**Kick-off memo: drifting earthquake float**

Our ocean seismology group needs a free-drifting profiling float. It parks at depth, listens for earthquakes with a hydrophone, then surfaces to send its records by satellite. Land stations leave most of the ocean floor uncovered. We build six floats a year for our own array, and our technicians service them.

**Needs**
- Work down to 2,000 m (200 bar). Every hull is first proved at 250 bar in our tank.
- Make about 36 dives a year for at least 18 months without attention.
- Hold depth with every drive unpowered, because running machinery spoils the records.
- Complete the full change of buoyancy within 25 minutes at 2,000 m. Between the surface and that depth the water grows about 1% denser.
- At the surface, hold the antenna at least 200 mm above still water.
- Fit a crate 1,700 mm long and 260 mm square inside. Weigh no more than 30 kg, so that two people can carry it.
- Go over the ship's rail on a 10 mm slip rope.
- Let a technician change the batteries with hand tools.

**Given parts**
- Our hydrophone is 19 mm across and 54 mm long, with an M10x1 stud.
- Our pressure sensor and hull relief valve have 1/2-20 UNF threads with O-ring seats.

**Making and cost**
- The maker is a small turning and milling shop that also assembles. It can't wind fibre.
- Parts and machining should stay under €15,000 a float, and no single mould may cost more than €4,000.

Please come back with a layout, the load cases and an honest check against this list.

## Design

## What 2,000 m asks for

The sea presses with 20 MPa on everything outside the hull. On a 149 mm end seal that is 20 × π/4 × 149² = 349 kN.

The float must weigh what it displaces. I settle on 25.6 L and 26.3 kg with oil. Water that is 1% denser lifts it by about 260 g, and the hull's own shrinkage (about 0.4%) takes back some 100 g. The engine must cover the remaining 160 g and leave some over to sink and rise with. A swing of 260 mL, about 268 g, does that.

## Layout: what loses, and why

| Choice | Option | At the brief's limits | Result |
|---|---|---|---|
| Hull shape | Sphere, 260 mm | 9.2 L carries 9.4 kg; the engine alone is over 800 mm long | Out |
| | Tube, 165 mm | Batteries fit round the engine, and the boards above it | Chosen |
| Hull material | Wound carbon | The shop can't wind it | Out |
| | Titanium | Stock this size takes too much of €15,000 | Out |
| | Aluminium 6061-T6 | Turned in the shop | Chosen |
| Buoyancy | Pump with valves | A valve must hold 200 bar for days on end | Out |
| | Piston pushing oil into an outside bladder | One sliding seal, held by a brake | Chosen |
| Piston bore | 32 mm | 323 mm stroke; float grows to about 1,757 mm | Out |
| | 50 mm | 39.3 kN, beyond a 36 kN screw | Out |
| | 40 mm | 207 mm stroke, 25.1 kN | Chosen |
| Lifting the antenna | More oil | 250 mL adds 199 mm of stroke, and twice that in length | Out |
| | Hull air pumped into a second bladder | Needs only low pressure | Chosen |

## A tube against buckling and yield

A long 8 mm wall buckles at 2E/(1−ν²) × (t/D)³ = 205 bar, short of the 250 bar proof. Ten millimetres gives about 416 bar, so yield governs.

The bore skin then carries 2 × 20 × 82.5²/(82.5² − 72.5²) = 176 MPa. The last 230 mm at each end are bored to 147 mm, which saves weight. They carry 194 MPa, or 217 over the 149 mm seal bores, where the caps' spigots prop them. Least yield is 240 MPa. The tube is turned inside and out, because a tube that isn't round collapses early: round to 0.1 mm, this one is estimated to go at 275 bar.

Each cap enters the tube with a spigot and two O-rings, the first with a backup ring. Threaded bands at the tube's ends take the caps' thrust. Set screws hold the caps on deck, and notches take two levers to open the hull.

## Pushing oil out against 25 kN

| Link | Needed at 200 bar | Available |
|---|---|---|
| Gearhead torque | (25.1 + 0.8 kN) × 0.939 mm = 24.3 N m | 30 N m |
| Ball screw 20 x 5 | 25.9 kN with drag | 36 kN static |
| Thrust at the motor's current limit | 25.1 kN | 34 kN; with drag the screw carries 34.8 of its 36 |
| Brake on the motor | 18 N m / 2,000 = 9 mN m | 100 mN m |

The 0.939 mm arm covers the 5 mm lead at 90% efficiency and the bearing's friction. The 0.8 kN is seal and key drag. At 0.19 mm/s the stroke takes 18 minutes.

A ball screw runs backwards under load, so the brake is applied when power is off. It keeps the float quiet while it listens.

The thrust runs from the screw's shoulder through a steel collar and a roller bearing into the housing. Six M6 screws in shear pass it to the guide cylinder, which returns it to the oil cylinder. At its two key slots the guide carries 25,900/367 mm² = 71 MPa. The oil cylinder's 3 mm wall carries 144 MPa of hoop stress, and 7075-T6 yields near 500.

A geared 20-turn potentiometer makes 18.7 turns between the stops, so the piston's place is known after any reset. The upper hard stop is the ball nut against the thrust collar, where it could jam. Software stops 3 mm short of it. A ramp on the guide piston opens an end switch 1.4 mm short, whatever the processor does.

## Two bladders under a cowling

The oil bladder has ribs that keep its sheets apart, so that it drains to the port. The air bladder is a ring round the oil stem and takes 250 mL. When it lies empty at depth it rests on a flush porous disc, so there is no open hole for the sea to press the rubber into. A cowling guards both and is the foot that the float stands on.

With the piston out the float is 68 g light. The air adds 256 g. Together they lift the masts, the crown and the top of the dome out of the water.

## How each piece is made at six a year

Six a year favours turned bar and tube. Moulds are kept for the rubber and the cowling, where simple tools suffice.

| Pieces | Material | Process |
|---|---|---|
| Hull tube, bands, caps, mast plate | 6061-T6 | turned; ports and notches milled |
| Oil cylinder | 7075-T6 | turned, ground oversize, hard anodised, honed to size |
| Piston, rod, guide piston, guide cylinder | 7075-T6 | turned; key seats and slots milled |
| Guide keys | phosphor bronze | milled |
| Bearing housing, motor plate, cylinder foot, oil stem | 6061-T6 | turned, then milled or drilled |
| Air nipple, trim weights | stainless 316 | turned |
| Thrust collar, coupling | 42CrMo4 | turned from pre-hardened bar; coupling broached and hobbed |
| Potentiometer wheel | 6061-T6 | turned, hobbed |
| Antenna base, stem, dish; hydrophone stalk | 6061-T6 | turned |
| Hydrophone guard; radome | acetal; PVC | turned |
| Bladder halves | NBR | compression moulded |
| Cowling; its floor | HDPE | rotomoulded; routed |
| Damper ring | PVC | routed |
| Battery discs, top disc | acetal | routed |
| Chassis | 5052-H32 | laser cut, bent |
| Chassis legs, air manifold | 6061-T6 | milled |
| Circuit boards | FR4 | etched, reflowed |

The gearmotor, screw, bearings, potentiometer, battery packs, antenna, radios, air pump, valves, seals and anodes are bought.

## Leads that let the hull open

No cable runs outside. The antenna's coax and the hydrophone's pair come down inside their masts. With the pressure sensor's lead they loop under the dome and plug into the top disc, so the dome lifts before anything is unplugged. Battery leads climb beside the guide through a grommet in the motor plate. A steel air line rises from the bottom cap, with one coil that takes up whatever angle the engine's threads stop at.

## Assembly, and changing a battery

1. Fix the cylinder foot in the bottom cap. Add the cowling and both bladders, then the oil cylinder.
2. Insert the piston, fill with oil under vacuum and plug it. Add the screw and guide.
3. Lower the battery tray over the guide. Load trim and packs and clamp them.
4. Add the bearings, motor plate, chassis and boards.
5. Lower the tube over everything, plug in the dome's leads, close it and draw the vacuum.

For service, the dome and tube come off. Three nuts run up 15 mm, and each pack lifts out sideways.

## Check against the brief

| Target | Verdict |
|---|---|
| 2,000 m | To be tested. The thinnest ring, at a cap's screw groove, would read 2 × 20 × 72.45²/(72.45² − 68.2²) = 351 MPa if it stood free, against 240. With the solid metal beside it the caps are estimated at 178. A stress model of the groove must confirm that before release, or the wall behind it must grow thicker |
| 250 bar proof | To be tested. The caps are estimated at 222 MPa, the tube's end bore reads 242 against 240, the seal bores 271 if the spigots gave no help, and the bands' lands may bed in. The tube's figures are hoop stress alone. Half as much presses lengthwise, so by von Mises √(1 − ½ + ¼) = 0.866 of them counts toward yield: 210 and 235 MPa. These margins are thin, so the model must also take in the lands and the tube's ends, 0.1 mm out of round, before a hull goes into the tank |
| 18 months, 36 dives a year | Met on estimate: 78 Ah at about 38 Ah a year is 24 months. The anodes' 50 Ah of zinc last five years at 1 mA |
| Hold depth unpowered | Met: the brake has 100 mN m for 9 |
| Buoyancy change within 25 min | Met: 18 min |
| Antenna 200 mm up | About 270 mm by estimate; to be tested afloat |
| 1,700 x 260 mm, 30 kg | Met: 1,524 x 232 mm, 26.3 kg |
| 10 mm rope | The rope fits a 12 mm hole in the damper ring, which hangs the float by a ledge on the tube. Strength to be tested by lifting |
| Batteries with hand tools | Met, but the tube must come off, and closing the hull again takes a vacuum pump. I make it a hand-worked one with a gauge, which draws through the relief valve's port and is kept with the service tools. It isn't in the model yet |
| Given parts | Met: one M10x1 port, in a guard of 24.4 mm bore and 82 mm length that takes the 19 x 54 mm hydrophone, and four 1/2-20 UNF ports |
| €15,000; moulds under €4,000 | Not costed. The aluminium hull, turned parts and simple moulds serve it, but parts, machining and each mould must be priced before release |

Trim is the float's narrow point. It is only 35 g heavy at 2,000 m with the piston in, so every float is trimmed in a pressure tank. Changing a weight means opening the hull. Those 35 g are 0.13% of its weight: water denser than the trim allows for by that much stops it short of 2,000 m. Please send me the densities where the floats will drift; until then this stays open.

design.py (build123d, millimetres) builds the pieces and their assembly, and ends with product, the parts list, where each made piece names the folder of its shop programs. Its other words: bodies: what moves as one, the first standing still; joins: how the copies of a body hold; joints: a tree, each at 0 in the pose drawn; stops: copies that meet at the end of a range; couples: gears, screws, belts and cables; followers: pushed along until they touch; cables: drawn only; order: each copy with the way it comes from, and how far; show: about six seconds of the product at work; yearly: how many are made in a year; spec: the ratings, loads, sizes and flows of such a product; drives: what moves each axis; balances: it walks, flies, swims or balances; unit: two parts of one bought reducer or screw. Part 1 of 3:

FILE: design.py
"""Seismic float: a 2,000 m profiling float with a ball-screw buoyancy engine and a hydrophone."""
import math

from build123d import *


# ---------------------------------------------------------------- standards
COARSE = {3: 0.5, 4: 0.7, 5: 0.8, 6: 1}  # ISO 261 pitches
CLEAR = {3: 3.4, 4: 4.5, 5: 5.5, 6: 6.6}  # ISO 273 clearance holes
FINE = 1.5  # pitch of every large thread
RELIEF = 3  # width of its run-out groove
EDGE = 0.5  # edge break and lead-in
FIT = 0.1  # on the diameter of a spigot
GLUE = 0.2  # on the diameter of a bonded seat
PORT_D, PORT_PITCH, PORT_SEAT_D, PORT_LENGTH = 12.7, 1.27, 17.5, 22  # 1/2-20 UNF port with its O-ring seat, 1.5 d of thread in aluminium
PORT_COLLAR, PORT_COLLAR_BORE = 3, 12.8  # a plain collar under the flange backs the O-ring against the sea
GLAND_D, GLAND_PITCH, GLAND_SEAT_D, GLAND_LENGTH = 10, 1, 15, 9  # M10x1 port with its O-ring seat
GLAND_BORE = 10.05  # reamed round a plain shank, so that the sea finds no gap for the O-ring
SEAT_DEPTH = 1.5  # squeezes a 2 mm cord by a quarter
GROOVE = {1.5: (1.15, 2.1), 2: (1.55, 2.8), 2.5: (1.95, 3.4), 3.5: (2.75, 4.5)}  # ISO 3601 cord of a static seal: depth from the bore, width
BACKUP_T = 1.4  # PTFE backup ring
KEY_W, KEY_L, KEY_SEAT, KEY_TOP = 4, 25, 3.5, 7.8  # DIN 6885 key on a 12 mm shaft: 130 MPa on its flank at 200 bar

# ---------------------------------------------------------------- hull
HULL_D, TUBE_L = 165, 996
HULL_BORE, END_BORE, END_L = 145, 147, 230  # turned round to 0.1, it collapses at 275 bar and is proved at 250; the caps prop its thinner ends
SEAL_BORE, SEAL_DEPTH = 149, 27
LOWER_FLANGE, UPPER_FLANGE = 12, 18  # the bands screw on to the tube's ends, M165x1.5, as far as these flanges
BAND_BORE, BAND_LAND, BAND_RECESS = 150, 2, 152  # the land guides the spigot, and the recess keeps the screws' holes off its O-rings
PRY_R, PRY_W, PRY_H, PRY_ANGLES = 78, 12, 2.5, (0, 180)  # notches for two levers under each cap
LOWER_BAND_D, LOWER_BAND_H, LOWER_BAND_ROUND = 171, 20, 2.5
UPPER_BAND_D, UPPER_BAND_H, UPPER_BAND_LAND, SEAM = 172, 29, 6, 1
SPIGOT_L, SPIGOT_RINGS, HULL_CORD = 23, (4, 13), 3.5  # lengths from the tube's end; the first O-ring has a backup ring
SPIGOT_BORE, SPIGOT_MOUTH, SPIGOT_FLARE = 130, 140, 13  # thick as far as the sea loads it: both caps stay under 225 MPa in the 250 bar proof
LOCK_W, LOCK_DEPTH, LOCK_ANGLES = 6, 2, (90, 210, 330)  # groove and set screws that keep a cap in
SPHERE_R = 82
CAP_Z = 153
TUBE_Z = CAP_Z + LOWER_FLANGE
DOME_Z = TUBE_Z + TUBE_L + UPPER_FLANGE
CAP_DEPTH, CAP_FLAT_D, CAP_FLOOR, CAP_SEAT_END = 80, 92, 22, 68
BOWL_DEPTH, BOWL_FLOOR_D, BOWL_ROUND = 14, 108, 22
DOME_DROP, DOME_H = 5, 66
DOME_BOSS, DOME_CEILING = 18, 48
VAULT_H, VAULT_TOP_D, VAULT_ROUND = 12, 114, 34  # the mast plate props the crown's bore
BELLY_D, BELLY_START, BELLY_ROUND = 152, 10, 24  # bowl and vault widen from this far inside the spigot
CROWN_D, CROWN_H = 80, 8
CROWN_SEAL_D, CROWN_SEAL_L, CROWN_THREAD, CROWN_CORD, CROWN_RING = 66, 9, 64, 2.5, 3
CROWN_Z = DOME_Z + DOME_H
MAST_Z = CROWN_Z + CROWN_H
ANTENNA_AT, PHONE_AT, SENSOR_AT = (-20, 0), (20, 0), (-6, -21)
PLUG_AT = (6, 21)  # relief valve, through which the vacuum is drawn too
VALVE_CAP_D, VALVE_CAP_H = 16, 16  # the vacuum adaptor seals on this cap
PORTS = (ANTENNA_AT, PHONE_AT, SENSOR_AT, PLUG_AT)

# ---------------------------------------------------------------- damper ring
DAMPER_D, DAMPER_T, DAMPER_ROUND, DAMPER_Z = 222, 8, 3, 883
DAMPER_BORE = HULL_D - 0.06  # it springs open over the tube, and its screw draws it shut
ROPE_D, ROPE_R, ROPE_ANGLE = 12, 100, 21
SLIT, LUG_X, LUG_FOOT, CLAMP_Y, LUG_ROUND = 4, 13, 98, 105, 2.5  # clamp at the back
LEDGE_D, LEDGE_H, LEDGE_Z = 169, 4, DAMPER_Z + DAMPER_T - TUBE_Z  # on its rope the float hangs by this ledge of the tube

# ---------------------------------------------------------------- cowling
COWL_D, COWL_H, SKIRT_H, NECK_D, NECK_Z = 232, 103, 62, 145, 84
COWL_ROUNDS = (6, 10, 3)  # foot, shoulder, root of the neck
COWL_WALL = 4
RECESS_D, RECESS_H, FLOOR_T, FLOOD_D = 200, 7, 4, 34
OPENING_D, FLOOR_PCD, FLOOR_SCREW_COUNT, INSERT_D = 178, 188, 6, 4
FLOOR_D = RECESS_D - 2
NOTCH_W, NOTCH_Z, NOTCH_ANGLES = 10, 87, (43, 163, 283)
COWL_SCREW_Z, COWL_SCREW_ANGLES = 90, (65, 185, 305)
COWL_BORE = NECK_D - 2 * COWL_WALL
CAP_SEAT_D = COWL_BORE - 0.4
VENT_R = CAP_SEAT_D / 2 + 2  # flutes behind the notches let the air out
FLUTE_DEPTH, FLUTE_TOP = 1, 119  # they run on up the cap's neck
FLUTE_R = (NECK_D + NOTCH_W) / 2 - FLUTE_DEPTH

# ---------------------------------------------------------------- anodes
# 50 Ah of zinc last five years at 1 mA. The bands' bare threads and the set screws' points bond cap, tube and dome; a screw bonds the cylinder's foot.
ANODE_D, ANODE_H, ANODE_SINK, ANODE_THREAD_L = 16, 25, 5, 7
ANODE_R, ANODE_Z, ANODE_ANGLE, ANODE_NOTCH_W, ANODE_NOTCH_Z = 67.5, 94, 90, 20, 85  # it stands out through the cowling's neck
CROWN_ANODE_AT = (-20.5, 20.5)
BOND_R, BOND_SEAT_D, BOND_SINK, BOND_THREAD_L, BOND_WASHER_T = 30.5, 9, 1, 8, 0.5  # on the dry side; seat and thread are left bare

# ---------------------------------------------------------------- masts
FLANGE_D, FLANGE_H, FLANGE_FLATS = 22, 6, 19
STEM_D, SOCKET_D, SOCKET_H = 13, 17, 26
SOCKET_FLOOR, STEM_RING, STEM_CORD, MAST_LEAD_D = 14, 2, 1.5, 3  # the stem is screwed into its socket behind an O-ring
HEAD_D, HEAD_Z, HEAD_H, HEAD_RIM, DISH_T, HUB_D, HUB_H = 82, 1507, 17, 12, 4, 17, 12
DISH_PILOT_D, DISH_PILOT_H, PATCH_D, PATCH_H, COAX_BORE = 50, 2, 40, 7, 5
RESIN_T = 1  # resin fills the head round the patch, and the mast down to its foot
POCKET_D, POCKET_H = PATCH_D + 2 * RESIN_T, PATCH_H + RESIN_T
STEM_L = HEAD_Z - MAST_Z - SOCKET_FLOOR
STALK_D, STALK_H, STALK_CONE, STALK_HEAD_D = 13, 71, 12, 29
STALK_THREAD, STALK_THREAD_L, STALK_BORE = 26, 10, 5
GUARD_D, GUARD_H, GUARD_BORE = 31, 82, 24.4
GUARD_HOLE_D, GUARD_ROWS, GUARD_ANGLES = 10, (28, 43, 58, 73), (72, 162, 252, 342)
GUARD_Z = MAST_Z + STALK_H
PHONE_D, PHONE_H, PHONE_STUD = 19, 54, PORT_COLLAR + GLAND_LENGTH
SENSOR_H = 14

# ---------------------------------------------------------------- bladders
BLADDER_WALL, BLADDER_RIM, BLADDER_RAMP, BLADDER_PORT = 2, 4, 8, 12
OIL_BLADDER_D, OIL_BLADDER_Z, OIL_BLADDER_H, OIL_BORE = 176, 33, 6.5, 5  # 47 mL stay in it with the piston in
RIB_COUNT, RIB_W, RIB_H, RIB_INNER, RIB_OUTER, RIB_DRAFT = 8, 3, 1.5, 9, 73, 20  # drain ribs hold the sheets apart from rim to port
BUTTON_T, DRAIN_W, DRAIN_ROOT, DRAIN_D, DRAIN_ANGLES = 2, 3, 8, 2.5, (45, 135, 225, 315)  # the sheet lies on a blind button, and the oil enters a groove behind it
DRAIN_Z = -BLADDER_WALL - EDGE - DRAIN_W / 2
STEM_KEY, STEM_KEY_L, KEY_BORE = 5, 6, 6.5  # a hexagon key tightens the oil stem from inside, through the cylinder's foot
AIR_BLADDER_D, AIR_BLADDER_Z, AIR_BLADDER_H, AIR_BLADDER_EYE, AIR_BORE = 152, 56, 4, 22, 3  # it holds 250 mL when the pump's relief valve opens
PAD_T, OIL_PAD_D, AIR_PAD_D, FITTING_D = 2, 40, 24, 18
AIR_R, AIR_ANGLE, NIPPLE_TOP = 36, 120, 15
NIPPLE_FLATS, NIPPLE_FLATS_H = 8, 5  # the nipple is held by its tip, above its nut
NIPPLE_BORE, NIPPLE_SEAT_D, NIPPLE_SEAT_H = 4.2, 23, 2
SINTER_D, SINTER_T, SINTER_GRIP = 8, 3, 0.08  # the sea presses the empty bladder on to a flush, porous disc, which stands on a shoulder

# ---------------------------------------------------------------- buoyancy engine
BORE, STROKE, LEAD = 40, 207, 5  # 260 mL in 41.4 turns
OVERRUN = 3  # from each end of the stroke to its hard stop
TRAVEL = STROKE + 2 * OVERRUN
RAISED = 107
FOOT_FLANGE, FOOT_FLATS, FOOT_THREAD, FOOT_THREAD_END, FOOT_H, FOOT_RING, FOOT_CORD = 6, 48, 45, 19, 35, 28, 2.5  # the ring, 41.1 across, clears the thread's core of 43.4
FOOT_D, FOOT_STEM_D, FOOT_NUT, FOOT_STEM_L, FOOT_STEM_RING, FOOT_DOWEL_R = 72, 22, 20, 35, 7, 18  # both of the foot's O-rings have a backup ring on their dry side
CYL_D, CYL_THREAD_L, CYL_HEAD, CYL_HEAD_L, CYL_COLLAR_D, CYL_COLLAR_H, CYL_FLATS = 46, 14, 54, 16, 58, 8, 55
CYL_BOSS_D, CYL_BOSS_H, CYL_LEAD_D, CYL_LEAD_L = 51, 21, 42, 3.5
PISTON_H, PISTON_RING, PISTON_CORD, PISTON_BAND, PISTON_BAND_W, BAND_T = 28, 4, 3.5, 14, 10, 1.5
PISTON_GROOVE_D = 34  # groove for a sliding seal, 14% of squeeze
HARD_COAT, HONE_STOCK = 0.05, 0.01  # the bore is ground oversize, anodised, and honed back by this much a side to H8 and Ra 0.2
ROD_THREAD, ROD_BORE, SOCKET_L = 30, 24, 14
BLEED_D, BLEED_H = 18, 4  # the plug in the piston's crown, the oil's highest point, is reached down the rod
SLIDER_D, SLIDER_H, SLIDER_BANDS, SLIDER_BAND_W = 51.2, 36, (2, 29), 5
GUIDE_KEY_L, GUIDE_KEY_W, GUIDE_KEY_H, GUIDE_KEY_R, GUIDE_KEY_SINK, GUIDE_KEY_ANGLES = 20, 12, 7, 20.5, 4.2, (0, 180)  # the keys stay inside the guide's waist, and so clear of the battery disc
GUIDE_D, GUIDE_BORE, SLOT_PLAY, SLOT_OVERRUN = 59, 52, 0.2, 2
WAIST_D, WAIST_END, WAIST_RAMP = 57, 24, 3
CAM_LIFT, CAM_L = 0.9, 1.5  # this ramp on the guide piston opens the end switch 1.4 before the hard stop
SWITCH_THREAD, SWITCH_ANGLE, SWITCH_NOSE_R, SWITCH_BARREL, SWITCH_D, SWITCH_L = (6, 0.5), 270, 26.3, 10, 8, 20
PLUNGER_D, PLUNGER_TRAVEL, PLUNGER_OUT = 3, 1.5, SWITCH_NOSE_R - SLIDER_D / 2 + CAM_LIFT
SCREW_D, JOURNAL_D, DRIVE_D, DRIVE_L = 20, 15, 12, KEY_L + 2
NUT_D, NUT_H, NUT_THREAD, NUT_NOSE, NUT_TUBE_D = 38, 44, 35, 12, 42
NUT_SET_Z, NUT_SET_ANGLE = 26.5, 270  # a set screw locks the ball nut
THRUST_D, THRUST_H, THRUST_WASHER = 35, 10, 2.75  # roller thrust bearing 81104
BEARING_D, BEARING_H, BEARING_GRIP = 32, 9, 0.02  # ball bearing 6002 in an N7 seat
COLLAR_D, COLLAR_T = 34, 5  # the ball nut's hard stop, from which the end switch keeps it
HOUSING_D, HOUSING_H, HOUSING_SPIGOT, HOUSING_WEB, HOUSING_FLOOR, HOUSING_EYE = 72, 98, 27, 22, 32, 27
HOUSING_SCREW_Z, HOUSING_SCREW_ANGLES = 16, (30, 90, 150, 210, 270, 330)
SHEAR_HOLE = 6.1  # close holes: these screws carry the sea's thrust in shear
POST_R, POST_ANGLES, DOWEL_D, DOWEL_L, DOWEL_HOLE, DOWEL_DEPTH, WINDOW_D, WINDOW_FLOOR = 31, (60, 120, 240, 300), 4, 12, 3.97, 7, 62, 38
MODULE, PINION_TEETH, WHEEL_TEETH, BACKLASH, TOOTH_LEAD = 1, 25, 57, 0.08, 1  # 18.7 of the potentiometer's 20 turns from stop to stop
COUPLING_D, COUPLING_H, PINION_AT, PINION_W, COUPLING_SET, SET_ANGLE = 22, 58, 35, 8, 8, 180
WHEEL_W, WHEEL_HUB_D, WHEEL_H, WHEEL_SET = 6, 16, 14, 10
POT_D, POT_H, POT_BUSH, POT_HOLE, POT_SHAFT, POT_FLAT = 25, 42, 12, 10.1, 6, 2.5
POT_AT = (-MODULE * (PINION_TEETH + WHEEL_TEETH) / 2, 0)
POT_LUG_D, POT_LUG_L, POT_LUG_X = 3, 3, -9  # it keeps the case from turning
PLATE_D, PLATE_T, PLATE_PILOT, PLATE_EYE, PLATE_RECESS = 138, 6, 2, 24, 3.5
PLATE_WINDOW_D, PLATE_WINDOW_R, PLATE_WINDOW_ANGLES = 26, 51, (66, 211, 307, 340)
CABLE_WINDOW_Y, CABLE_WINDOW_D, CABLE_WINDOW_BORE = -52, 22, 16
GEARHEAD_D, GEARHEAD_H, GEARHEAD_PILOT, GEARHEAD_PCD, GEARHEAD_SHAFT = 52, 80, 32, 40, 35
MOTOR_D, MOTOR_H, BRAKE_D, BRAKE_H = 35, 58, 32, 20
FOOT_Z = CAP_Z - CAP_DEPTH + CAP_FLOOR
CYL_Z = FOOT_Z + FOOT_FLANGE
CYL_L = FOOT_H - FOOT_FLANGE + TRAVEL + PISTON_H
PISTON_Z = FOOT_Z + FOOT_H + RAISED
ROD_L = TRAVEL + 2 * SOCKET_L + 1
SLIDER_Z = PISTON_Z + PISTON_H + ROD_L - 2 * SOCKET_L
GUIDE_Z = CYL_Z + CYL_L - CYL_HEAD_L
HOUSING_Z = SLIDER_Z - RAISED + TRAVEL + SLIDER_H + NUT_H + COLLAR_T
GUIDE_L = HOUSING_Z + HOUSING_SPIGOT - GUIDE_Z
SLOT_TOP = SLIDER_Z - RAISED + TRAVEL + (SLIDER_H + GUIDE_KEY_L) / 2 + SLOT_OVERRUN - GUIDE_Z
SLOT_L = TRAVEL + GUIDE_KEY_L + 2 * SLOT_OVERRUN
SWITCH_Z = SLIDER_Z - RAISED + TRAVEL + SLIDER_H - CAM_L
TRACK_L = TRAVEL + NUT_H + NUT_NOSE + 3
JOURNAL_L = COLLAR_T + HOUSING_WEB + BEARING_H
LOCK_THREAD_L, LOCKNUT_D, LOCKNUT_H = 9, 24, 7.4  # self-locking shaft nut GUK 15
COUPLING_Z = HOUSING_Z - COLLAR_T + JOURNAL_L + LOCK_THREAD_L
WHEEL_Z = COUPLING_Z + PINION_AT + 1
PLATE_Z = HOUSING_Z + HOUSING_H
DECK_Z = PLATE_Z + PLATE_T
MOTOR_TOP = DECK_Z + GEARHEAD_H + MOTOR_H + BRAKE_H

# ---------------------------------------------------------------- batteries
CELL_D, CELL_L, CELL_ROWS, PACK_CAP = 34, 61, 4, 4  # IEC R20 in its sleeve, with its tab: a pack is 244 to 252 long
VOLTS = 14.4
PACK_R, PACK_ANGLES, PACK_PLAY, PACK_LEAD_D = 49, (60, 180, 300), 0.4, 10
DISC_D, DISC_T, DISC_POCKET, DISC_WINDOW_D, DISC_WINDOW_R = HULL_BORE - 1, 8, 5, 22, 44
DISC_BORE = GUIDE_D + 0.6
# Three nuts draw the upper disc down on packs of any length. With them run up 15, a pack lifts out of the tray and leaves sideways between the rods.
TIE_R, TIE_ANGLES, TIE_L, TIE_END = 62, (0, 120, 240), 600, 7.5  # M5 studding, which stands out this far above the motor plate
CUSHION_D, CUSHION_T, CUSHION_SQUEEZE = 20, 3, 0.6  # rubber pads keep the pressure on
# The float displaces 25.6 L at half stroke and weighs 26.3 kg with its oil: 35 g heavy at 2,000 m with the piston in, 68 g light at the surface with it out.
# Its centre of mass lies 43 under the centre of buoyancy, and 30 under the metacentre at the surface with the air bladder full.
TRIM_D, TRIM_H, TRIM_LAYERS, TRIM_STUD_L = 28, 5, 8, 70  # 23 g each, with room for four more
TRIM_R, TRIM_ANGLES = 44, (0, 240)  # on two studs of the tray, across the axis from the chassis; they lift out between the packs
TRAY_Z = TUBE_Z + SPIGOT_L + 1  # the cage hangs from the motor plate, clear of the cap
PACK_Z = TRAY_Z + DISC_T - DISC_POCKET
PACK_TOP = PACK_Z + CELL_ROWS * CELL_L + PACK_CAP
CLAMP_TOP = PACK_TOP + CUSHION_T - CUSHION_SQUEEZE + DISC_T - DISC_POCKET

# ---------------------------------------------------------------- chassis and electronics
SHEET_T, BEND_R = 2, 2
CHASSIS_Y, CHASSIS_W, CHASSIS_H, CHASSIS_SIDE, CHASSIS_INSET = 33, 94, 354, 20, 10
TAB_W, TOP_TAB, TOP_HOLES = 44, 28, [(-12, 17), (12, 17)]
LEG_W, LEG_H, LEG_Y, LEG_HOLES = 14, 44, 23, (20, 38)
LEGS = [(side * (CHASSIS_W / 2 - SHEET_T - LEG_W / 2), LEG_Y) for side in (-1, 1)]
BACK_Y = CHASSIS_Y + SHEET_T
TOP_Z = DECK_Z + CHASSIS_H
TOP_DISC_T, TOP_WINDOW_D, TOP_WINDOW_R, TOP_WINDOW_ANGLES = 5, 28, 54, (30, 155, 194, 276, 313, 352)
JACKS = {"coax": (-34, 43), "pair": (16, 51.5), "depth": (-26, -45)}  # the masts' leads plug in on top of the disc
M8_JACK, SMA_JACK = (8, 1), (6.35, 0.706)  # threads of IEC 61076-2-104 and of SMA, 1/4-36 UNS
JACK_FLATS, JACK_HEX, JACK_NOSE, PLUG_D, PLUG_L = 11, 3, 7, 11, 26
JACK_SHANK, M8_JACK_HOLE, SMA_JACK_HOLE = TOP_DISC_T + 5, 8.2, 6.5  # a nut under the disc holds each socket
DRYER_AT, DRYER_D, DRYER_H = (0, -10), 40, 14
CLINCH_HOLE = {3: 4.2, 4: 5.4}
WEB_WINDOWS = [(0, 974, 56), (0, 857, 36)]  # x, z and diameter
BOARD_T, BOARD_ROUND, BOARD_HOLE, STANDOFF_H = 1.6, 3, 3.2, 8
CONTROLLER, CONTROLLER_Z = (80, 150), 1016
CONTROLLER_HOLES = [(x, y) for x in (-35, 35) for y in (-70, 6, 70)]
CONTROLLER_SOCKETS = {"pack 1": (18, -66), "pack 2": (-18, -66), "pack 3": (0, -66), "motor": (9, -14), "pot": (-30, -14), "air pump": (28, -40), "valve": (30, -14),
                      "end switch": (24, 0), "logger": (-24, 22), "depth": (-26, 42), "receiver": (-20, 64), "modem": (20, 64)}
SERVICE_RADIO_AT = (1, 64)  # Bluetooth, for the bench and the trim tank
LOGGER, LOGGER_Z = (76, 84), 974
LOGGER_HOLES = [(x, y) for x in (-33, 33) for y in (-37, 37)]
LOGGER_SOCKETS = {"link": (20, -42), "hydrophone": (-14, 42)}
MODEM, MODEM_AT = (41, 45, 13), (21, 1060)
RECEIVER, RECEIVER_AT = (28, 45, 13), (-27, 1060)
EAR = 5
MANIFOLD, MANIFOLD_AT, MANIFOLD_HOLES = (24, 32, 20), (-30, 812), [(-7, -11), (7, 11)]
AIR_AXIS = 11  # above the chassis: the valve's hexagon clears it at any angle
VALVE_THREAD, VALVE_NOSE, VALVE_D, VALVE_L, CHECK_L, UNION_L, UNION_NOSE = 8, 6, 16, 36, 16, 12, 5
BLOW_OFF_HEX, BLOW_OFF_L = 12, 20  # the relief valve lies on the pump's side of the check valve, where the sea can't reach it
AIR_PUMP, AIR_PUMP_AT, AIR_MOTOR_L, BARB_L = (22, 26, 2 * AIR_AXIS), (-30, 890), 28, 6
AIR_LINE_AT = (MANIFOLD_AT[0], BACK_Y + AIR_AXIS)
GROMMET_HOLE, GROMMET_BORE = 16, 5  # a plug passes the hole when its split grommet is out
GROMMETS = {"valve": (29, MANIFOLD_AT[1] + 12), "air pump": (26, AIR_PUMP_AT[1]), "logger": (-LOGGER_SOCKETS["link"][0], 918), "receiver": (-20, 1106), "modem": (29, 1106),
            "service": (SERVICE_RADIO_AT[0], 1106)}
CONTROLLER_POSTS = [(x, CONTROLLER_Z + y) for x, y in CONTROLLER_HOLES]
LOGGER_POSTS = [(-x, LOGGER_Z + y) for x, y in LOGGER_HOLES]
EAR_SCREWS = [(x, z + side * (size[1] / 2 + EAR)) for size, (x, z) in ((MODEM, MODEM_AT), (RECEIVER, RECEIVER_AT)) for side in (-1, 1)]
EAR_SCREWS += [(AIR_PUMP_AT[0] + 18, AIR_PUMP_AT[1] + side * 13) for side in (-1, 1)]
MANIFOLD_SCREWS = [(MANIFOLD_AT[0] - x, MANIFOLD_AT[1] + y) for x, y in MANIFOLD_HOLES]
CLINCH_SPOTS = CONTROLLER_POSTS + LOGGER_POSTS + EAR_SCREWS + MANIFOLD_SCREWS

UP = (Align.CENTER, Align.CENTER, Align.MIN)
DOWN = (Align.CENTER, Align.CENTER, Align.MAX)


# ================================================================ shared features
def polar(r, angle):
    return r * math.cos(math.radians(angle)), r * math.sin(math.radians(angle))


def radial(r, z, angles):
    """Places round the axis whose own z points outward."""
    return [Rot(0, 0, a) * Pos(r, 0, z) * Rot(0, 90, 0) for a in angles]


def leg(hypotenuse, other):
    return math.sqrt(hypotenuse**2 - other**2)


def half_section(*corners):
    """A section to revolve, through (r, z) corners. A third size chamfers that corner; a negative one rounds it."""
    with BuildSketch(Plane.XZ) as section:
        Polygon(*[c[:2] for c in corners], align=None)
        for r, z, size in (c for c in corners if len(c) == 3):
            corner = section.vertices().sort_by_distance((r, z, 0))[0]
            if size > 0:
                chamfer(corner, size)
            else:
                fillet(corner, -size)
    return section.sketch


def ring_section(bore, d, z, h):
    return half_section((bore / 2, z), (d / 2, z), (d / 2, z + h), (bore / 2, z + h))


def seal_groove(bore, cord, z, backup=0):
    """O-ring groove in a spigot that enters this bore, with room for a backup ring of this thickness."""
    depth, width = GROOVE[cord]
    return ring_section(bore - 2 * depth, bore, z, width + backup)


def outer_relief(d, z, pitch=FINE):
    return ring_section(d - 1.4 * pitch, d + 0.2, z, 2 * pitch)


def inner_relief(d, z):
    return ring_section(d - 2 * FINE, d + 0.4, z, RELIEF)


def tapped_hole(d, depth, pitch=None):
    """A blind thread, with its core drilled three pitches deeper."""
    pitch = pitch or COARSE[d]
    Hole(d / 2, depth)
    Hole((d - pitch) / 2, depth + 3 * pitch)


def spanner_flats(across, z, h):
    with Locations((0, across, z), (0, -across, z)):
        Box(2 * across, across, h, align=UP, mode=Mode.SUBTRACT)


def gear_outline(teeth):
    """Involute spur gear, 20 degree pressure angle, with a tooth on +x."""
    pitch_r = MODULE * teeth / 2
    base_r, tip_r, root_r = pitch_r * math.cos(math.radians(20)), pitch_r + MODULE, pitch_r - 1.25 * MODULE
    involute = lambda r: math.degrees(math.tan(a := math.acos(min(base_r / r, 1))) - a)
    half = lambda r: 90 / teeth - math.degrees(BACKLASH / 2 / pitch_r) + involute(pitch_r) - involute(r)
    radii = [root_r + (tip_r - root_r) * k / 4 for k in range(5)]
    with BuildSketch() as gear:
        with BuildLine():
            for a in (360 * k / teeth for k in range(teeth)):
                Spline(*[polar(r, a - half(r)) for r in radii])
                RadiusArc(polar(tip_r, a - half(tip_r)), polar(tip_r, a + half(tip_r)), -tip_r)
                Spline(*[polar(r, a + half(r)) for r in reversed(radii)])
                RadiusArc(polar(root_r, a + half(root_r)), polar(root_r, a + 360 / teeth - half(root_r)), -root_r)
        make_face()
    return gear.sketch


def tooth_lead(teeth, z, way):
    """The chamfer on the ends of the teeth by which two gears slide into mesh."""
    tip = MODULE * (teeth + 2) / 2
    return half_section((tip - TOOTH_LEAD - 1, z + way), (tip + 1, z + way), (tip + 1, z - way * (TOOTH_LEAD + 1)))


# ================================================================ hull
def make_hull_tube():
    outer, bore, wide, seal, ledge = HULL_D / 2, HULL_BORE / 2, END_BORE / 2, SEAL_BORE / 2, LEDGE_D / 2
    end = [(bore, END_L + 5), (wide, END_L), (wide, SEAL_DEPTH + 1), (seal, SEAL_DEPTH), (seal, 3), (seal + 0.8, 0), (outer, 0, 1)]  # 15 degree lead-in for the O-rings
    with BuildPart() as tube:
        revolve(half_section(*end, (outer, LEDGE_Z), (ledge, LEDGE_Z), (ledge, LEDGE_Z + LEDGE_H / 2), (outer, LEDGE_Z + LEDGE_H),
                             *[(r, TUBE_L - z, *edge) for r, z, *edge in reversed(end)]), Axis.Z)
    return tube.part


def band_bore(flange):
    """Corners of a band's inside, by their distance from the cap: lead-in, land, recess and the seat of the tube."""
    bore, recess = BAND_BORE / 2, BAND_RECESS / 2
    return [(bore + 0.5, 0), (bore, BAND_LAND - 0.5), (bore, BAND_LAND), (recess, BAND_LAND + 1.2), (recess, flange), (HULL_D / 2, flange)]


def pry_notches(z):
    with BuildSketch(Plane.XY.offset(z)) as notches:
        with PolarLocations(PRY_R + PRY_W, len(PRY_ANGLES), PRY_ANGLES[0]):
            SlotOverall(2 * PRY_W, PRY_W)
    return notches.sketch


def make_lower_band():
    outer = LOWER_BAND_D / 2
    with BuildPart() as band:
        revolve(half_section((outer, 0, -LOWER_BAND_ROUND), (outer, LOWER_BAND_H, 1), (HULL_D / 2, LOWER_BAND_H, EDGE), *reversed(band_bore(LOWER_FLANGE))), Axis.Z)
        revolve(inner_relief(HULL_D, LOWER_FLANGE), Axis.Z, mode=Mode.SUBTRACT)
        extrude(pry_notches(0), PRY_H, mode=Mode.SUBTRACT)
        with Locations(*radial(outer, LOWER_FLANGE / 2, LOCK_ANGLES)):
            Hole(5 / 2, 14)
    return band.part


def make_upper_band():
    outer, top = UPPER_BAND_D / 2, UPPER_BAND_H
    with BuildPart() as band:
        revolve(half_section((HULL_D / 2, 0, EDGE), (outer, 0, EDGE), (outer, UPPER_BAND_LAND), (SPHERE_R, top - SEAM), (SPHERE_R - SEAM, top),
                             *[(r, top - z) for r, z in band_bore(UPPER_FLANGE)]), Axis.Z)
        revolve(inner_relief(HULL_D, top - UPPER_FLANGE - RELIEF), Axis.Z, mode=Mode.SUBTRACT)
        extrude(pry_notches(top - PRY_H), PRY_H, mode=Mode.SUBTRACT)
        with Locations(*radial(outer, top - UPPER_FLANGE / 2, LOCK_ANGLES)):
            Hole(5 / 2, 14)
    return band.part


def spigot_section(way, flange):
    """The end of a cap that enters the tube, upward (1) or downward (-1): the locking groove, then two O-ring grooves."""
    r, (depth, width) = (SEAL_BORE - FIT) / 2, GROOVE[HULL_CORD]
    corners, tip = [(0, 0), (r, 0)], flange + SPIGOT_L
    for z, w, root in [((flange - LOCK_W) / 2, LOCK_W, r - LOCK_DEPTH), *[(flange + z, width + extra, SEAL_BORE / 2 - depth) for z, extra in zip(SPIGOT_RINGS, (BACKUP_T, 0))]]:
        corners += [(r, z), (root, z), (root, z + w), (r, z + w)]
    corners += [(r, tip - 3), (r - 0.8, tip), (0, tip)]
    return half_section(*[(r, way * z, *edge) for r, z, *edge in corners])


def spigot_bore(way, flange):
    """Corners of a spigot's inside, from the start of the belly out through its flared mouth."""
    tip = flange + SPIGOT_L
    return [(r, way * z) for r, z in ((SPIGOT_BORE / 2, BELLY_START), (SPIGOT_BORE / 2, tip - SPIGOT_FLARE), (SPIGOT_MOUTH / 2, tip), (0, tip))]


AIR_AT, FOOT_DOWEL, BOND_AT = polar(AIR_R, AIR_ANGLE), polar(FOOT_DOWEL_R, AIR_ANGLE + 180), polar(BOND_R, AIR_ANGLE + 90)


def make_bottom_cap():
    neck, seat, stem = NECK_D / 2, CAP_SEAT_D / 2, FOOT_STEM_D / 2
    step, floor, waist = COWL_H - CAP_Z, CAP_FLOOR - CAP_DEPTH, (neck, -leg(SPHERE_R, neck))
    with BuildPart() as cap:
        with BuildSketch(Plane.XZ):
            with BuildLine():
                Polyline((0, 0), (SPHERE_R, 0))
                RadiusArc((SPHERE_R, 0), waist, SPHERE_R)
                Polyline(waist, (neck, step), (seat, step), (seat, -CAP_SEAT_END), (CAP_FLAT_D / 2, -CAP_DEPTH), (0, -CAP_DEPTH), (0, 0))
            make_face()
        revolve(axis=Axis.Z)
        revolve(spigot_section(1, LOWER_FLANGE), Axis.Z)
        revolve(half_section((0, -CAP_DEPTH), (stem, -CAP_DEPTH), (stem, floor - 2), (stem + 0.6, floor), (BOWL_FLOOR_D / 2, floor, -BOWL_ROUND), (BELLY_D / 2, -BOWL_DEPTH, -BELLY_ROUND),
                             *spigot_bore(1, LOWER_FLANGE)), Axis.Z, mode=Mode.SUBTRACT)
        with Locations(*[(*polar(VENT_R, a), step) for a in NOTCH_ANGLES]):
            Cylinder(NOTCH_W / 2, CAP_DEPTH, align=DOWN, mode=Mode.SUBTRACT)
        with Locations(*[Rot(0, 0, a) * Pos(FLUTE_R, 0, FLUTE_TOP - CAP_Z - NOTCH_W / 2) for a in NOTCH_ANGLES]):
            Cylinder(NOTCH_W / 2, CAP_DEPTH, align=DOWN, mode=Mode.SUBTRACT)
            Sphere(NOTCH_W / 2, mode=Mode.SUBTRACT)
        with Locations(*radial(seat, COWL_SCREW_Z - CAP_Z, COWL_SCREW_ANGLES)):
            tapped_hole(4, 10)
        with Locations(*radial(ANODE_R, ANODE_Z - CAP_Z, [ANODE_ANGLE])):
            Cylinder(ANODE_D / 2, 2, align=UP, mode=Mode.SUBTRACT)
            tapped_hole(4, ANODE_THREAD_L)
        with Locations((*AIR_AT, floor)):
            Cylinder(NIPPLE_SEAT_D / 2, NIPPLE_SEAT_H, align=UP, mode=Mode.SUBTRACT)
        with Locations(Pos(*AIR_AT, -CAP_DEPTH) * Rot(180, 0, 0)):
            CounterBoreHole(GLAND_BORE / 2, GLAND_SEAT_D / 2, SEAT_DEPTH, CAP_FLOOR + 1)
        with Locations((*FOOT_DOWEL, floor)):
            Hole(DOWEL_HOLE / 2, DOWEL_DEPTH)
        with Locations((*BOND_AT, floor)):
            tapped_hole(4, BOND_THREAD_L)
    return cap.part


def make_top_dome():
    seal, thread = CROWN_SEAL_D / 2, CROWN_THREAD / 2
    rim, top = (leg(SPHERE_R, DOME_DROP + SEAM), SEAM), (leg(SPHERE_R, DOME_H + DOME_DROP), DOME_H)
    with BuildPart() as dome:
        with BuildSketch(Plane.XZ):
            with BuildLine():
                Polyline(top, (0, DOME_H), (0, 0), (SPHERE_R - SEAM, 0), rim)
                RadiusArc(rim, top, -SPHERE_R)
            make_face()
        revolve(axis=Axis.Z)
        revolve(spigot_section(-1, UPPER_FLANGE), Axis.Z)
        revolve(half_section(*reversed(spigot_bore(-1, UPPER_FLANGE)), (BELLY_D / 2, VAULT_H, -BELLY_ROUND), (VAULT_TOP_D / 2, DOME_CEILING, -VAULT_ROUND), (thread, DOME_CEILING),
                             (thread, DOME_H - CROWN_SEAL_L - 2), (seal, DOME_H - CROWN_SEAL_L - 1), (seal, DOME_H - 1.5), (seal + 0.5, DOME_H), (0, DOME_H)), Axis.Z, mode=Mode.SUBTRACT)
    return dome.part


def make_mast_plate():
    seal, thread = (CROWN_SEAL_D - FIT) / 2, CROWN_THREAD / 2
    with BuildPart() as plate:
        revolve(half_section((0, -DOME_BOSS), (thread, -DOME_BOSS, 1), (thread, -CROWN_SEAL_L), (seal, -CROWN_SEAL_L, EDGE), (seal, 0), (CROWN_D / 2, 0), (CROWN_D / 2, CROWN_H, 1), (0, CROWN_H)), Axis.Z)
        revolve(outer_relief(CROWN_THREAD, -CROWN_SEAL_L - RELIEF), Axis.Z, mode=Mode.SUBTRACT)
        revolve(seal_groove(CROWN_SEAL_D, CROWN_CORD, -CROWN_RING - GROOVE[CROWN_CORD][1]), Axis.Z, mode=Mode.SUBTRACT)
        with Locations(*[(x, y, CROWN_H) for x, y in PORTS]):
            CounterBoreHole(PORT_D / 2, PORT_SEAT_D / 2, SEAT_DEPTH)
            Hole(PORT_COLLAR_BORE / 2, PORT_COLLAR + EDGE)
        with Locations((*CROWN_ANODE_AT, CROWN_H)):
            tapped_hole(4, ANODE_THREAD_L)
    return plate.part


def make_damper_ring():
    with BuildPart() as ring:
        revolve(half_section((DAMPER_BORE / 2, 0), (DAMPER_D / 2, 0, -DAMPER_ROUND), (DAMPER_D / 2, DAMPER_T, -DAMPER_ROUND), (DAMPER_BORE / 2, DAMPER_T)), Axis.Z)
        with BuildSketch():
            with Locations((0, CLAMP_Y)):
                Rectangle(SLIT, DAMPER_D - HULL_D)
            with Locations(*[(side * (LUG_X + 30), LUG_FOOT + 15) for side in (-1, 1)]):
                RectangleRounded(60, 30, LUG_ROUND)
            with Locations(polar(ROPE_R, ROPE_ANGLE)):
                Circle(ROPE_D / 2)
        extrude(amount=DAMPER_T, mode=Mode.SUBTRACT)
        with Locations(Pos(0, CLAMP_Y, DAMPER_T / 2) * Rot(0, 90, 0)):
            Hole(CLEAR[4] / 2, LUG_X + 1)
    return ring.part


FLOOR_SCREWS = [polar(FLOOR_PCD / 2, 360 * k / FLOOR_SCREW_COUNT) for k in range(FLOOR_SCREW_COUNT)]


def cowling_section(wall, top, *rounding):
    """The rotomoulded skin up to this height, or with a wall the room inside it."""
    foot, shoulder, root = COWL_ROUNDS
    mitre = wall * math.tan((math.pi / 2 - math.atan2(NECK_Z - SKIRT_H, (COWL_D - NECK_D) / 2)) / 2)
    outer, neck, recess = COWL_D / 2 - wall, NECK_D / 2 - wall, RECESS_D / 2 + wall
    return half_section((0, RECESS_H + wall), (recess, RECESS_H + wall, -wall - 0.5), (recess, wall, wall - 5), (outer, wall, wall - foot),
                        (outer, SKIRT_H - mitre, wall - shoulder), (neck, NECK_Z - mitre, -wall - root), (neck, top, *[-r for r in rounding]), (0, top))


def make_cowling():
    with BuildPart() as cowling:
        revolve(cowling_section(0, COWL_H), Axis.Z)
        revolve(cowling_section(COWL_WALL, COWL_H), Axis.Z, mode=Mode.SUBTRACT)
        with Locations((0, 0, RECESS_H)):
            Hole(OPENING_D / 2, COWL_WALL + 1)
            with Locations(*FLOOR_SCREWS):
                Hole(INSERT_D / 2, COWL_WALL + 1)
        for angles, width, bottom in ((NOTCH_ANGLES, NOTCH_W, NOTCH_Z), ([ANODE_ANGLE], ANODE_NOTCH_W, ANODE_NOTCH_Z)):
            with BuildSketch(*[Plane(place) for place in radial(NECK_D / 2, COWL_H, angles)]):
                SlotOverall(2 * (COWL_H - bottom), width)
            extrude(amount=COWL_WALL + 2, both=True, mode=Mode.SUBTRACT)
        with Locations(*radial(NECK_D / 2, COWL_SCREW_Z, COWL_SCREW_ANGLES)):
            Hole(CLEAR[4] / 2, COWL_WALL + 2)
    return cowling.part


def make_cowling_floor():
    with BuildPart() as floor:
        with BuildSketch():
            Circle(FLOOR_D / 2)
            Circle(FLOOD_D / 2, mode=Mode.SUBTRACT)
        extrude(amount=FLOOR_T)
        with Locations(*FLOOR_SCREWS):
            Hole(CLEAR[3] / 2)
    return floor.part


# ================================================================ masts
def make_antenna_base():
    socket = STEM_D / 2
    with BuildPart() as base:
        revolve(half_section((COAX_BORE / 2, -PORT_LENGTH), (PORT_D / 2, -PORT_LENGTH, 1), (PORT_D / 2, 0), (FLANGE_D / 2, 0), (FLANGE_D / 2, FLANGE_H, EDGE), (SOCKET_D / 2, FLANGE_H),
                             (SOCKET_D / 2, SOCKET_H, 1), (socket + 0.4, SOCKET_H), (socket, SOCKET_H - 1.5), (socket, SOCKET_FLOOR), (COAX_BORE / 2, SOCKET_FLOOR)), Axis.Z)
        with Locations((0, 0, SOCKET_FLOOR)):
            tapped_hole(GLAND_D, GLAND_LENGTH + 1.5, GLAND_PITCH)
        revolve(outer_relief(PORT_D, -PORT_COLLAR - 2 * PORT_PITCH, PORT_PITCH), Axis.Z, mode=Mode.SUBTRACT)
        spanner_flats(FLANGE_FLATS, 0, FLANGE_H)
    return base.part


def make_antenna_stem():
    bore, pilot, socket = COAX_BORE / 2, (STEM_D - FIT) / 2, SOCKET_H - SOCKET_FLOOR
    with BuildPart() as stem:
        revolve(half_section((bore, -GLAND_LENGTH), (GLAND_D / 2, -GLAND_LENGTH, 0.8), (GLAND_D / 2, 0), (pilot, 0, 0.3), (pilot, socket), (STEM_D / 2, socket + 1), (STEM_D / 2, STEM_L, EDGE), (bore, STEM_L)), Axis.Z)
        revolve(outer_relief(GLAND_D, -2 * GLAND_PITCH, GLAND_PITCH), Axis.Z, mode=Mode.SUBTRACT)
        revolve(seal_groove(STEM_D, STEM_CORD, STEM_RING), Axis.Z, mode=Mode.SUBTRACT)
    return stem.part


def make_antenna_dish():
    socket, pilot, top = (STEM_D + GLUE) / 2, (DISH_PILOT_D - GLUE) / 2, DISH_T + DISH_PILOT_H
    with BuildPart() as dish:
        revolve(half_section((COAX_BORE / 2, 0), (socket, 0), (socket, -HUB_H, 0.3), (HUB_D / 2 - 0.5, -HUB_H), (HUB_D / 2, 0, -2), (HEAD_D / 2, 0, -2), (HEAD_D / 2, DISH_T),
                             (pilot, DISH_T), (pilot, top, EDGE), (COAX_BORE / 2, top)), Axis.Z)
    return dish.part


def make_radome():
    pocket, top = DISH_PILOT_H + POCKET_H, HEAD_H - DISH_T
    with BuildPart() as radome:
        revolve(half_section((0, pocket), (POCKET_D / 2, pocket), (POCKET_D / 2, DISH_PILOT_H + 0.1), (DISH_PILOT_D / 2, DISH_PILOT_H + 0.1), (DISH_PILOT_D / 2, 0, EDGE),
                             (HEAD_D / 2, 0), (HEAD_D / 2, HEAD_RIM - DISH_T, -6), (HEAD_D / 4, top, -60), (0, top)), Axis.Z)
    return radome.part


def make_head_potting():
    """The resin between patch and radome: the head is solid, and the sea presses evenly on the ceramic."""
    patch, r = PATCH_D / 2 + 0.02, POCKET_D / 2 - 0.02
    with BuildPart() as resin:
        revolve(half_section((patch, 0), (r, 0), (r, POCKET_H), (0, POCKET_H), (0, PATCH_H), (patch, PATCH_H, EDGE)), Axis.Z)
    return resin.part


def make_hydrophone_stalk():
    shaft, head, top = STALK_D / 2, STALK_HEAD_D / 2, STALK_H + STALK_THREAD_L
    with BuildPart() as stalk:
        revolve(half_section((STALK_BORE / 2, -PORT_LENGTH), (PORT_D / 2, -PORT_LENGTH, 1), (PORT_D / 2, 0), (FLANGE_D / 2, 0), (FLANGE_D / 2, FLANGE_H), (shaft, FLANGE_H + 8, -2),
                             (shaft, STALK_H - STALK_CONE, -2), (head, STALK_H - 3), (head, STALK_H), (STALK_THREAD / 2, STALK_H), (STALK_THREAD / 2, top, 1), (STALK_BORE / 2, top)), Axis.Z)
        revolve(outer_relief(PORT_D, -PORT_COLLAR - 2 * PORT_PITCH, PORT_PITCH), Axis.Z, mode=Mode.SUBTRACT)
        revolve(outer_relief(STALK_THREAD, STALK_H), Axis.Z, mode=Mode.SUBTRACT)
        with Locations((0, 0, top)):
            tapped_hole(GLAND_D, PHONE_STUD + 2, GLAND_PITCH)
            Hole(GLAND_BORE / 2, PORT_COLLAR + EDGE)
            Hole(GLAND_SEAT_D / 2, SEAT_DEPTH)
        spanner_flats(FLANGE_FLATS, 0, FLANGE_H + 4)
    return stalk.part


def make_hydrophone_guard():
    bore, thread = GUARD_BORE / 2, STALK_THREAD / 2
    with BuildPart() as guard:
        revolve(half_section((thread, 0, 0.3), (GUARD_D / 2, 0, EDGE), (GUARD_D / 2, GUARD_H, -1.5), (bore, GUARD_H, EDGE), (bore, STALK_THREAD_L + 1), (thread, STALK_THREAD_L + 1)), Axis.Z)
        revolve(inner_relief(STALK_THREAD, STALK_THREAD_L + 1), Axis.Z, mode=Mode.SUBTRACT)
        with Locations(*[place for z in GUARD_ROWS for place in radial(GUARD_D / 2, z, GUARD_ANGLES)]):
            Hole(GUARD_HOLE_D / 2, GUARD_D / 4)
    return guard.part


# ================================================================ bladders
def bladder_section(d, height, eye=0):
    """One half of a pillow, its seam on z = 0; with an eye it is a ring."""
    rim, w = d / 2, BLADDER_WALL
    toe, crest = rim - BLADDER_RIM, rim - BLADDER_RIM - BLADDER_RAMP
    outside = [(toe - 1, 0), (rim, 0), (rim, w), (toe - 0.5, w, -2), (crest, height, -6)]
    if not eye:
        return half_section(*outside, (0, height), (0, height - w), (crest - 0.5, height - w, -4))
    heel, brow = eye / 2 + BLADDER_RIM, eye / 2 + BLADDER_RIM + BLADDER_RAMP
    return half_section(*outside, (brow, height, -6), (heel + 0.5, w, -2), (eye / 2, w), (eye / 2, 0), (heel + 1, 0), (brow + 0.5, height - w, -4), (crest - 0.5, height - w, -4))


def oil_bladder_section():
    return bladder_section(OIL_BLADDER_D, OIL_BLADDER_H)

def air_bladder_section():
    return bladder_section(AIR_BLADDER_D, AIR_BLADDER_H, AIR_BLADDER_EYE)


def make_oil_bladder_bottom():
    with BuildPart() as half:
        revolve(oil_bladder_section(), Axis.Z)
        with BuildSketch(Plane.XY.offset(OIL_BLADDER_H - BLADDER_WALL)):
            with PolarLocations((RIB_INNER + RIB_OUTER) / 2, RIB_COUNT):
                SlotOverall(RIB_OUTER - RIB_INNER, RIB_W)
        extrude(amount=RIB_H, dir=(0, 0, -1), taper=RIB_DRAFT)
    return half.part


def make_oil_bladder_top():
    with BuildPart() as half:
        revolve(oil_bladder_section(), Axis.Z)
        Hole((BLADDER_PORT + GLUE) / 2)
    return half.part


def make_air_bladder_bottom():
    """One drain rib runs round the ring and under the nipple."""
    root, tip = AIR_BLADDER_H - BLADDER_WALL, RIB_W / 2 - RIB_H * math.tan(math.radians(RIB_DRAFT))
    with BuildPart() as half:
        revolve(air_bladder_section(), Axis.Z)
        revolve(half_section((AIR_R - RIB_W / 2, root), (AIR_R - tip, root - RIB_H), (AIR_R + tip, root - RIB_H), (AIR_R + RIB_W / 2, root)), Axis.Z)
    return half.part


def make_air_bladder_top():
    with BuildPart() as half:
        revolve(air_bladder_section(), Axis.Z)
        with Locations(AIR_AT):
            Hole((BLADDER_PORT + GLUE) / 2)
    return half.part


OIL_STEM_H = FOOT_Z - FOOT_STEM_L - OIL_BLADDER_Z - OIL_BLADDER_H
NIPPLE_H = CAP_Z - CAP_DEPTH - AIR_BLADDER_Z - AIR_BLADDER_H
NIPPLE_L = NIPPLE_H + CAP_FLOOR + NIPPLE_TOP


def make_oil_stem():
    bore, nose, floor, top = OIL_BORE / 2, BLADDER_PORT / 2, DRAIN_Z - DRAIN_W / 2, OIL_STEM_H + GLAND_LENGTH
    with BuildPart() as stem:
        revolve(half_section((0, floor), (0, floor - BUTTON_T), (nose, floor - BUTTON_T, -1.5), (nose, 0), (OIL_PAD_D / 2, 0), (OIL_PAD_D / 2, PAD_T, EDGE), (FITTING_D / 2, PAD_T, -2),
                             (FITTING_D / 2, OIL_STEM_H), (GLAND_D / 2, OIL_STEM_H), (GLAND_D / 2, top, 0.8), (bore, top), (bore, floor)), Axis.Z)
        revolve(ring_section(DRAIN_ROOT, BLADDER_PORT, floor, DRAIN_W), Axis.Z, mode=Mode.SUBTRACT)
        with Locations(*radial(DRAIN_ROOT / 2, DRAIN_Z, DRAIN_ANGLES)):
            Hole(DRAIN_D / 2, DRAIN_ROOT / 2 - DRAIN_D / 2 - EDGE / 2)
        revolve(outer_relief(GLAND_D, OIL_STEM_H, GLAND_PITCH), Axis.Z, mode=Mode.SUBTRACT)
        with BuildSketch(Plane.XY.offset(top)):
            RegularPolygon((STEM_KEY + FIT) / 2, 6, major_radius=False)
        extrude(amount=-STEM_KEY_L, mode=Mode.SUBTRACT)
    return stem.part


def make_air_nipple():
    """Its nose ends flush with the inside of the bladder."""
    bore, seat, nose, floor = NIPPLE_BORE / 2, (SINTER_D - SINTER_GRIP) / 2, BLADDER_PORT / 2, SINTER_T - BLADDER_WALL
    with BuildPart() as nipple:
        revolve(half_section((bore, floor), (seat, floor), (seat, -BLADDER_WALL), (nose, -BLADDER_WALL, -EDGE), (nose, 0), (AIR_PAD_D / 2, 0), (AIR_PAD_D / 2, PAD_T, EDGE), (FITTING_D / 2, PAD_T),
                             (FITTING_D / 2, NIPPLE_H), (GLAND_D / 2, NIPPLE_H), (GLAND_D / 2, NIPPLE_L, 0.8), (bore, NIPPLE_L)), Axis.Z)
        revolve(outer_relief(GLAND_D, NIPPLE_L - NIPPLE_TOP - 5, GLAND_PITCH), Axis.Z, mode=Mode.SUBTRACT)
        with Locations((0, 0, NIPPLE_L)):
            Hole(5 / 2, UNION_NOSE + 2)
        spanner_flats(NIPPLE_FLATS, NIPPLE_L - NIPPLE_FLATS_H, NIPPLE_FLATS_H)
    return nipple.part


# ================================================================ buoyancy engine
def make_cylinder_foot():
    bore, stem, plug = KEY_BORE / 2, (FOOT_STEM_D - FIT) / 2, (BORE - FIT) / 2
    with BuildPart() as foot:
        revolve(half_section((bore, -FOOT_STEM_L), (FOOT_NUT / 2, -FOOT_STEM_L, 1), (FOOT_NUT / 2, 2 - CAP_FLOOR), (stem, 2 - CAP_FLOOR, EDGE), (stem, 0), (FOOT_D / 2, 0, EDGE), (FOOT_D / 2, FOOT_FLANGE),
                             (FOOT_THREAD / 2, FOOT_FLANGE), (FOOT_THREAD / 2, FOOT_THREAD_END), (plug, FOOT_THREAD_END + 2.5), (plug, FOOT_H, 1), (bore, FOOT_H)), Axis.Z)
        revolve(outer_relief(FOOT_NUT, 2 - CAP_FLOOR - RELIEF), Axis.Z, mode=Mode.SUBTRACT)
        revolve(outer_relief(FOOT_THREAD, FOOT_FLANGE), Axis.Z, mode=Mode.SUBTRACT)
        revolve(seal_groove(FOOT_STEM_D, 2, -FOOT_STEM_RING - GROOVE[2][1], BACKUP_T), Axis.Z, mode=Mode.SUBTRACT)
        revolve(seal_groove(BORE, FOOT_CORD, FOOT_RING, BACKUP_T), Axis.Z, mode=Mode.SUBTRACT)
        with Locations(Pos(0, 0, -FOOT_STEM_L) * Rot(180, 0, 0)):
            tapped_hole(GLAND_D, GLAND_LENGTH + 2, GLAND_PITCH)
            Hole(GLAND_SEAT_D / 2, SEAT_DEPTH)
        with Locations(Pos(0, FOOT_DOWEL_R) * Rot(180, 0, 0)):
            Hole((DOWEL_D + FIT) / 2, DOWEL_L - DOWEL_DEPTH + 1)
        with Locations((BOND_R, 0, FOOT_FLANGE)):
            CounterBoreHole(CLEAR[4] / 2, BOND_SEAT_D / 2, BOND_SINK, FOOT_FLANGE + 1)
        spanner_flats(FOOT_FLATS, 0, FOOT_FLANGE)
    return foot.part


def make_oil_cylinder():
    bore, shoulder, mouth = BORE / 2, CYL_L - CYL_HEAD_L, CYL_THREAD_L + RELIEF
    with BuildPart() as cylinder:
        revolve(half_section((FOOT_THREAD / 2, 0, EDGE), (CYL_BOSS_D / 2, 0, EDGE), (CYL_BOSS_D / 2, CYL_BOSS_H), (CYL_D / 2, CYL_BOSS_H + 5), (CYL_D / 2, shoulder - CYL_COLLAR_H, -2),
                             (CYL_COLLAR_D / 2, shoulder - CYL_COLLAR_H, EDGE), (CYL_COLLAR_D / 2, shoulder), (CYL_HEAD / 2, shoulder), (CYL_HEAD / 2, CYL_L, 1),
                             (CYL_LEAD_D / 2, CYL_L), (bore, CYL_L - CYL_LEAD_L), (bore, mouth + CYL_LEAD_L), (CYL_LEAD_D / 2, mouth), (FOOT_THREAD / 2, mouth)), Axis.Z)
        revolve(inner_relief(FOOT_THREAD, CYL_THREAD_L), Axis.Z, mode=Mode.SUBTRACT)
        revolve(outer_relief(CYL_HEAD, shoulder), Axis.Z, mode=Mode.SUBTRACT)
        spanner_flats(CYL_FLATS, shoulder - CYL_COLLAR_H, CYL_COLLAR_H)
    return cylinder.part


def make_piston():
    r, floor = (BORE - 0.2) / 2, PISTON_H - SOCKET_L
    with BuildPart() as piston:
        revolve(half_section((0, 0), (r, 0, 1), (r, PISTON_H, EDGE), (ROD_THREAD / 2, PISTON_H, EDGE), (ROD_THREAD / 2, floor), (0, floor)), Axis.Z)
        revolve(inner_relief(ROD_THREAD, floor), Axis.Z, mode=Mode.SUBTRACT)
        revolve(ring_section(PISTON_GROOVE_D, BORE, PISTON_RING, GROOVE[PISTON_CORD][1] + BACKUP_T), Axis.Z, mode=Mode.SUBTRACT)
        revolve(ring_section(BORE - 2 * BAND_T - 0.06, BORE, PISTON_BAND, PISTON_BAND_W), Axis.Z, mode=Mode.SUBTRACT)
        with Locations((0, 0, floor)):
            CounterBoreHole(GLAND_D / 2, GLAND_SEAT_D / 2, SEAT_DEPTH)
    return piston.part


def make_piston_rod():
    with BuildPart() as rod:
        revolve(half_section((ROD_BORE / 2, 0), (ROD_THREAD / 2, 0, 1), (ROD_THREAD / 2, ROD_L, 1), (ROD_BORE / 2, ROD_L)), Axis.Z)
        for z in (SOCKET_L + 1, ROD_L - SOCKET_L - 1 - RELIEF):
            revolve(outer_relief(ROD_THREAD, z), Axis.Z, mode=Mode.SUBTRACT)
    return rod.part


def make_guide_piston():
    r, eye, floor = SLIDER_D / 2, SCREW_D / 2 + 1, SLIDER_H - SOCKET_L
    with BuildPart() as slider:
        revolve(half_section((ROD_THREAD / 2, 0, EDGE), (r, 0, EDGE), (r, SLIDER_H - CAM_L), (r - CAM_LIFT, SLIDER_H), (NUT_THREAD / 2, SLIDER_H, EDGE),
                             (NUT_THREAD / 2, floor), (eye, floor), (eye, SOCKET_L), (ROD_THREAD / 2, SOCKET_L)), Axis.Z)
        revolve(inner_relief(ROD_THREAD, SOCKET_L - RELIEF), Axis.Z, mode=Mode.SUBTRACT)
        revolve(inner_relief(NUT_THREAD, floor), Axis.Z, mode=Mode.SUBTRACT)
        for z in SLIDER_BANDS:
            revolve(ring_section(GUIDE_BORE - 2 * BAND_T - 0.2, GUIDE_BORE, z, SLIDER_BAND_W), Axis.Z, mode=Mode.SUBTRACT)
        seats = radial(GUIDE_KEY_R, SLIDER_H / 2, GUIDE_KEY_ANGLES)
        with BuildSketch(*[Plane(place) for place in seats]):
            SlotOverall(GUIDE_KEY_L + FIT, GUIDE_KEY_W + FIT)
        extrude(amount=GUIDE_KEY_H, mode=Mode.SUBTRACT)
        with Locations(*seats):
            Hole(4 / 2, GUIDE_KEY_R - eye + 1)
        with Locations(*radial(r, NUT_SET_Z, [NUT_SET_ANGLE])):
            Hole(4 / 2, r - NUT_THREAD / 2 + 1)
    return slider.part


def make_guide_key():
    with BuildPart() as key:
        with BuildSketch():
            SlotOverall(GUIDE_KEY_L, GUIDE_KEY_W)
        extrude(amount=GUIDE_KEY_H)
        with Locations((0, 0, GUIDE_KEY_H)):
            CounterBoreHole(CLEAR[4] / 2, 8 / 2, GUIDE_KEY_SINK)
    return key.part


def make_guide_cylinder():
    r, waist, bore, thread = GUIDE_D / 2, WAIST_D / 2, GUIDE_BORE / 2, CYL_HEAD / 2
    with BuildPart() as guide:
        revolve(half_section((thread, 0, EDGE), (r, 0, EDGE), (r, WAIST_END), (waist, WAIST_END + WAIST_RAMP), (waist, GUIDE_L - WAIST_END - WAIST_RAMP), (r, GUIDE_L - WAIST_END),
                             (r, GUIDE_L, EDGE), (bore, GUIDE_L, EDGE), (bore, CYL_HEAD_L + 1), (thread, CYL_HEAD_L + 1)), Axis.Z)
        revolve(inner_relief(CYL_HEAD, CYL_HEAD_L + 1), Axis.Z, mode=Mode.SUBTRACT)
        with BuildSketch(Plane.YZ):
            with Locations((0, SLOT_TOP - SLOT_L / 2)):
                SlotOverall(SLOT_L, GUIDE_KEY_W + SLOT_PLAY, rotation=90)
        extrude(amount=GUIDE_D, both=True, mode=Mode.SUBTRACT)
        with Locations(*radial(r, GUIDE_L - HOUSING_SPIGOT + HOUSING_SCREW_Z, HOUSING_SCREW_ANGLES)):
            Hole(SHEAR_HOLE / 2, 6)
        with Locations(*radial(waist, SWITCH_Z - GUIDE_Z, [SWITCH_ANGLE])):
            Hole(SWITCH_THREAD[0] / 2, 6)
    return guide.part
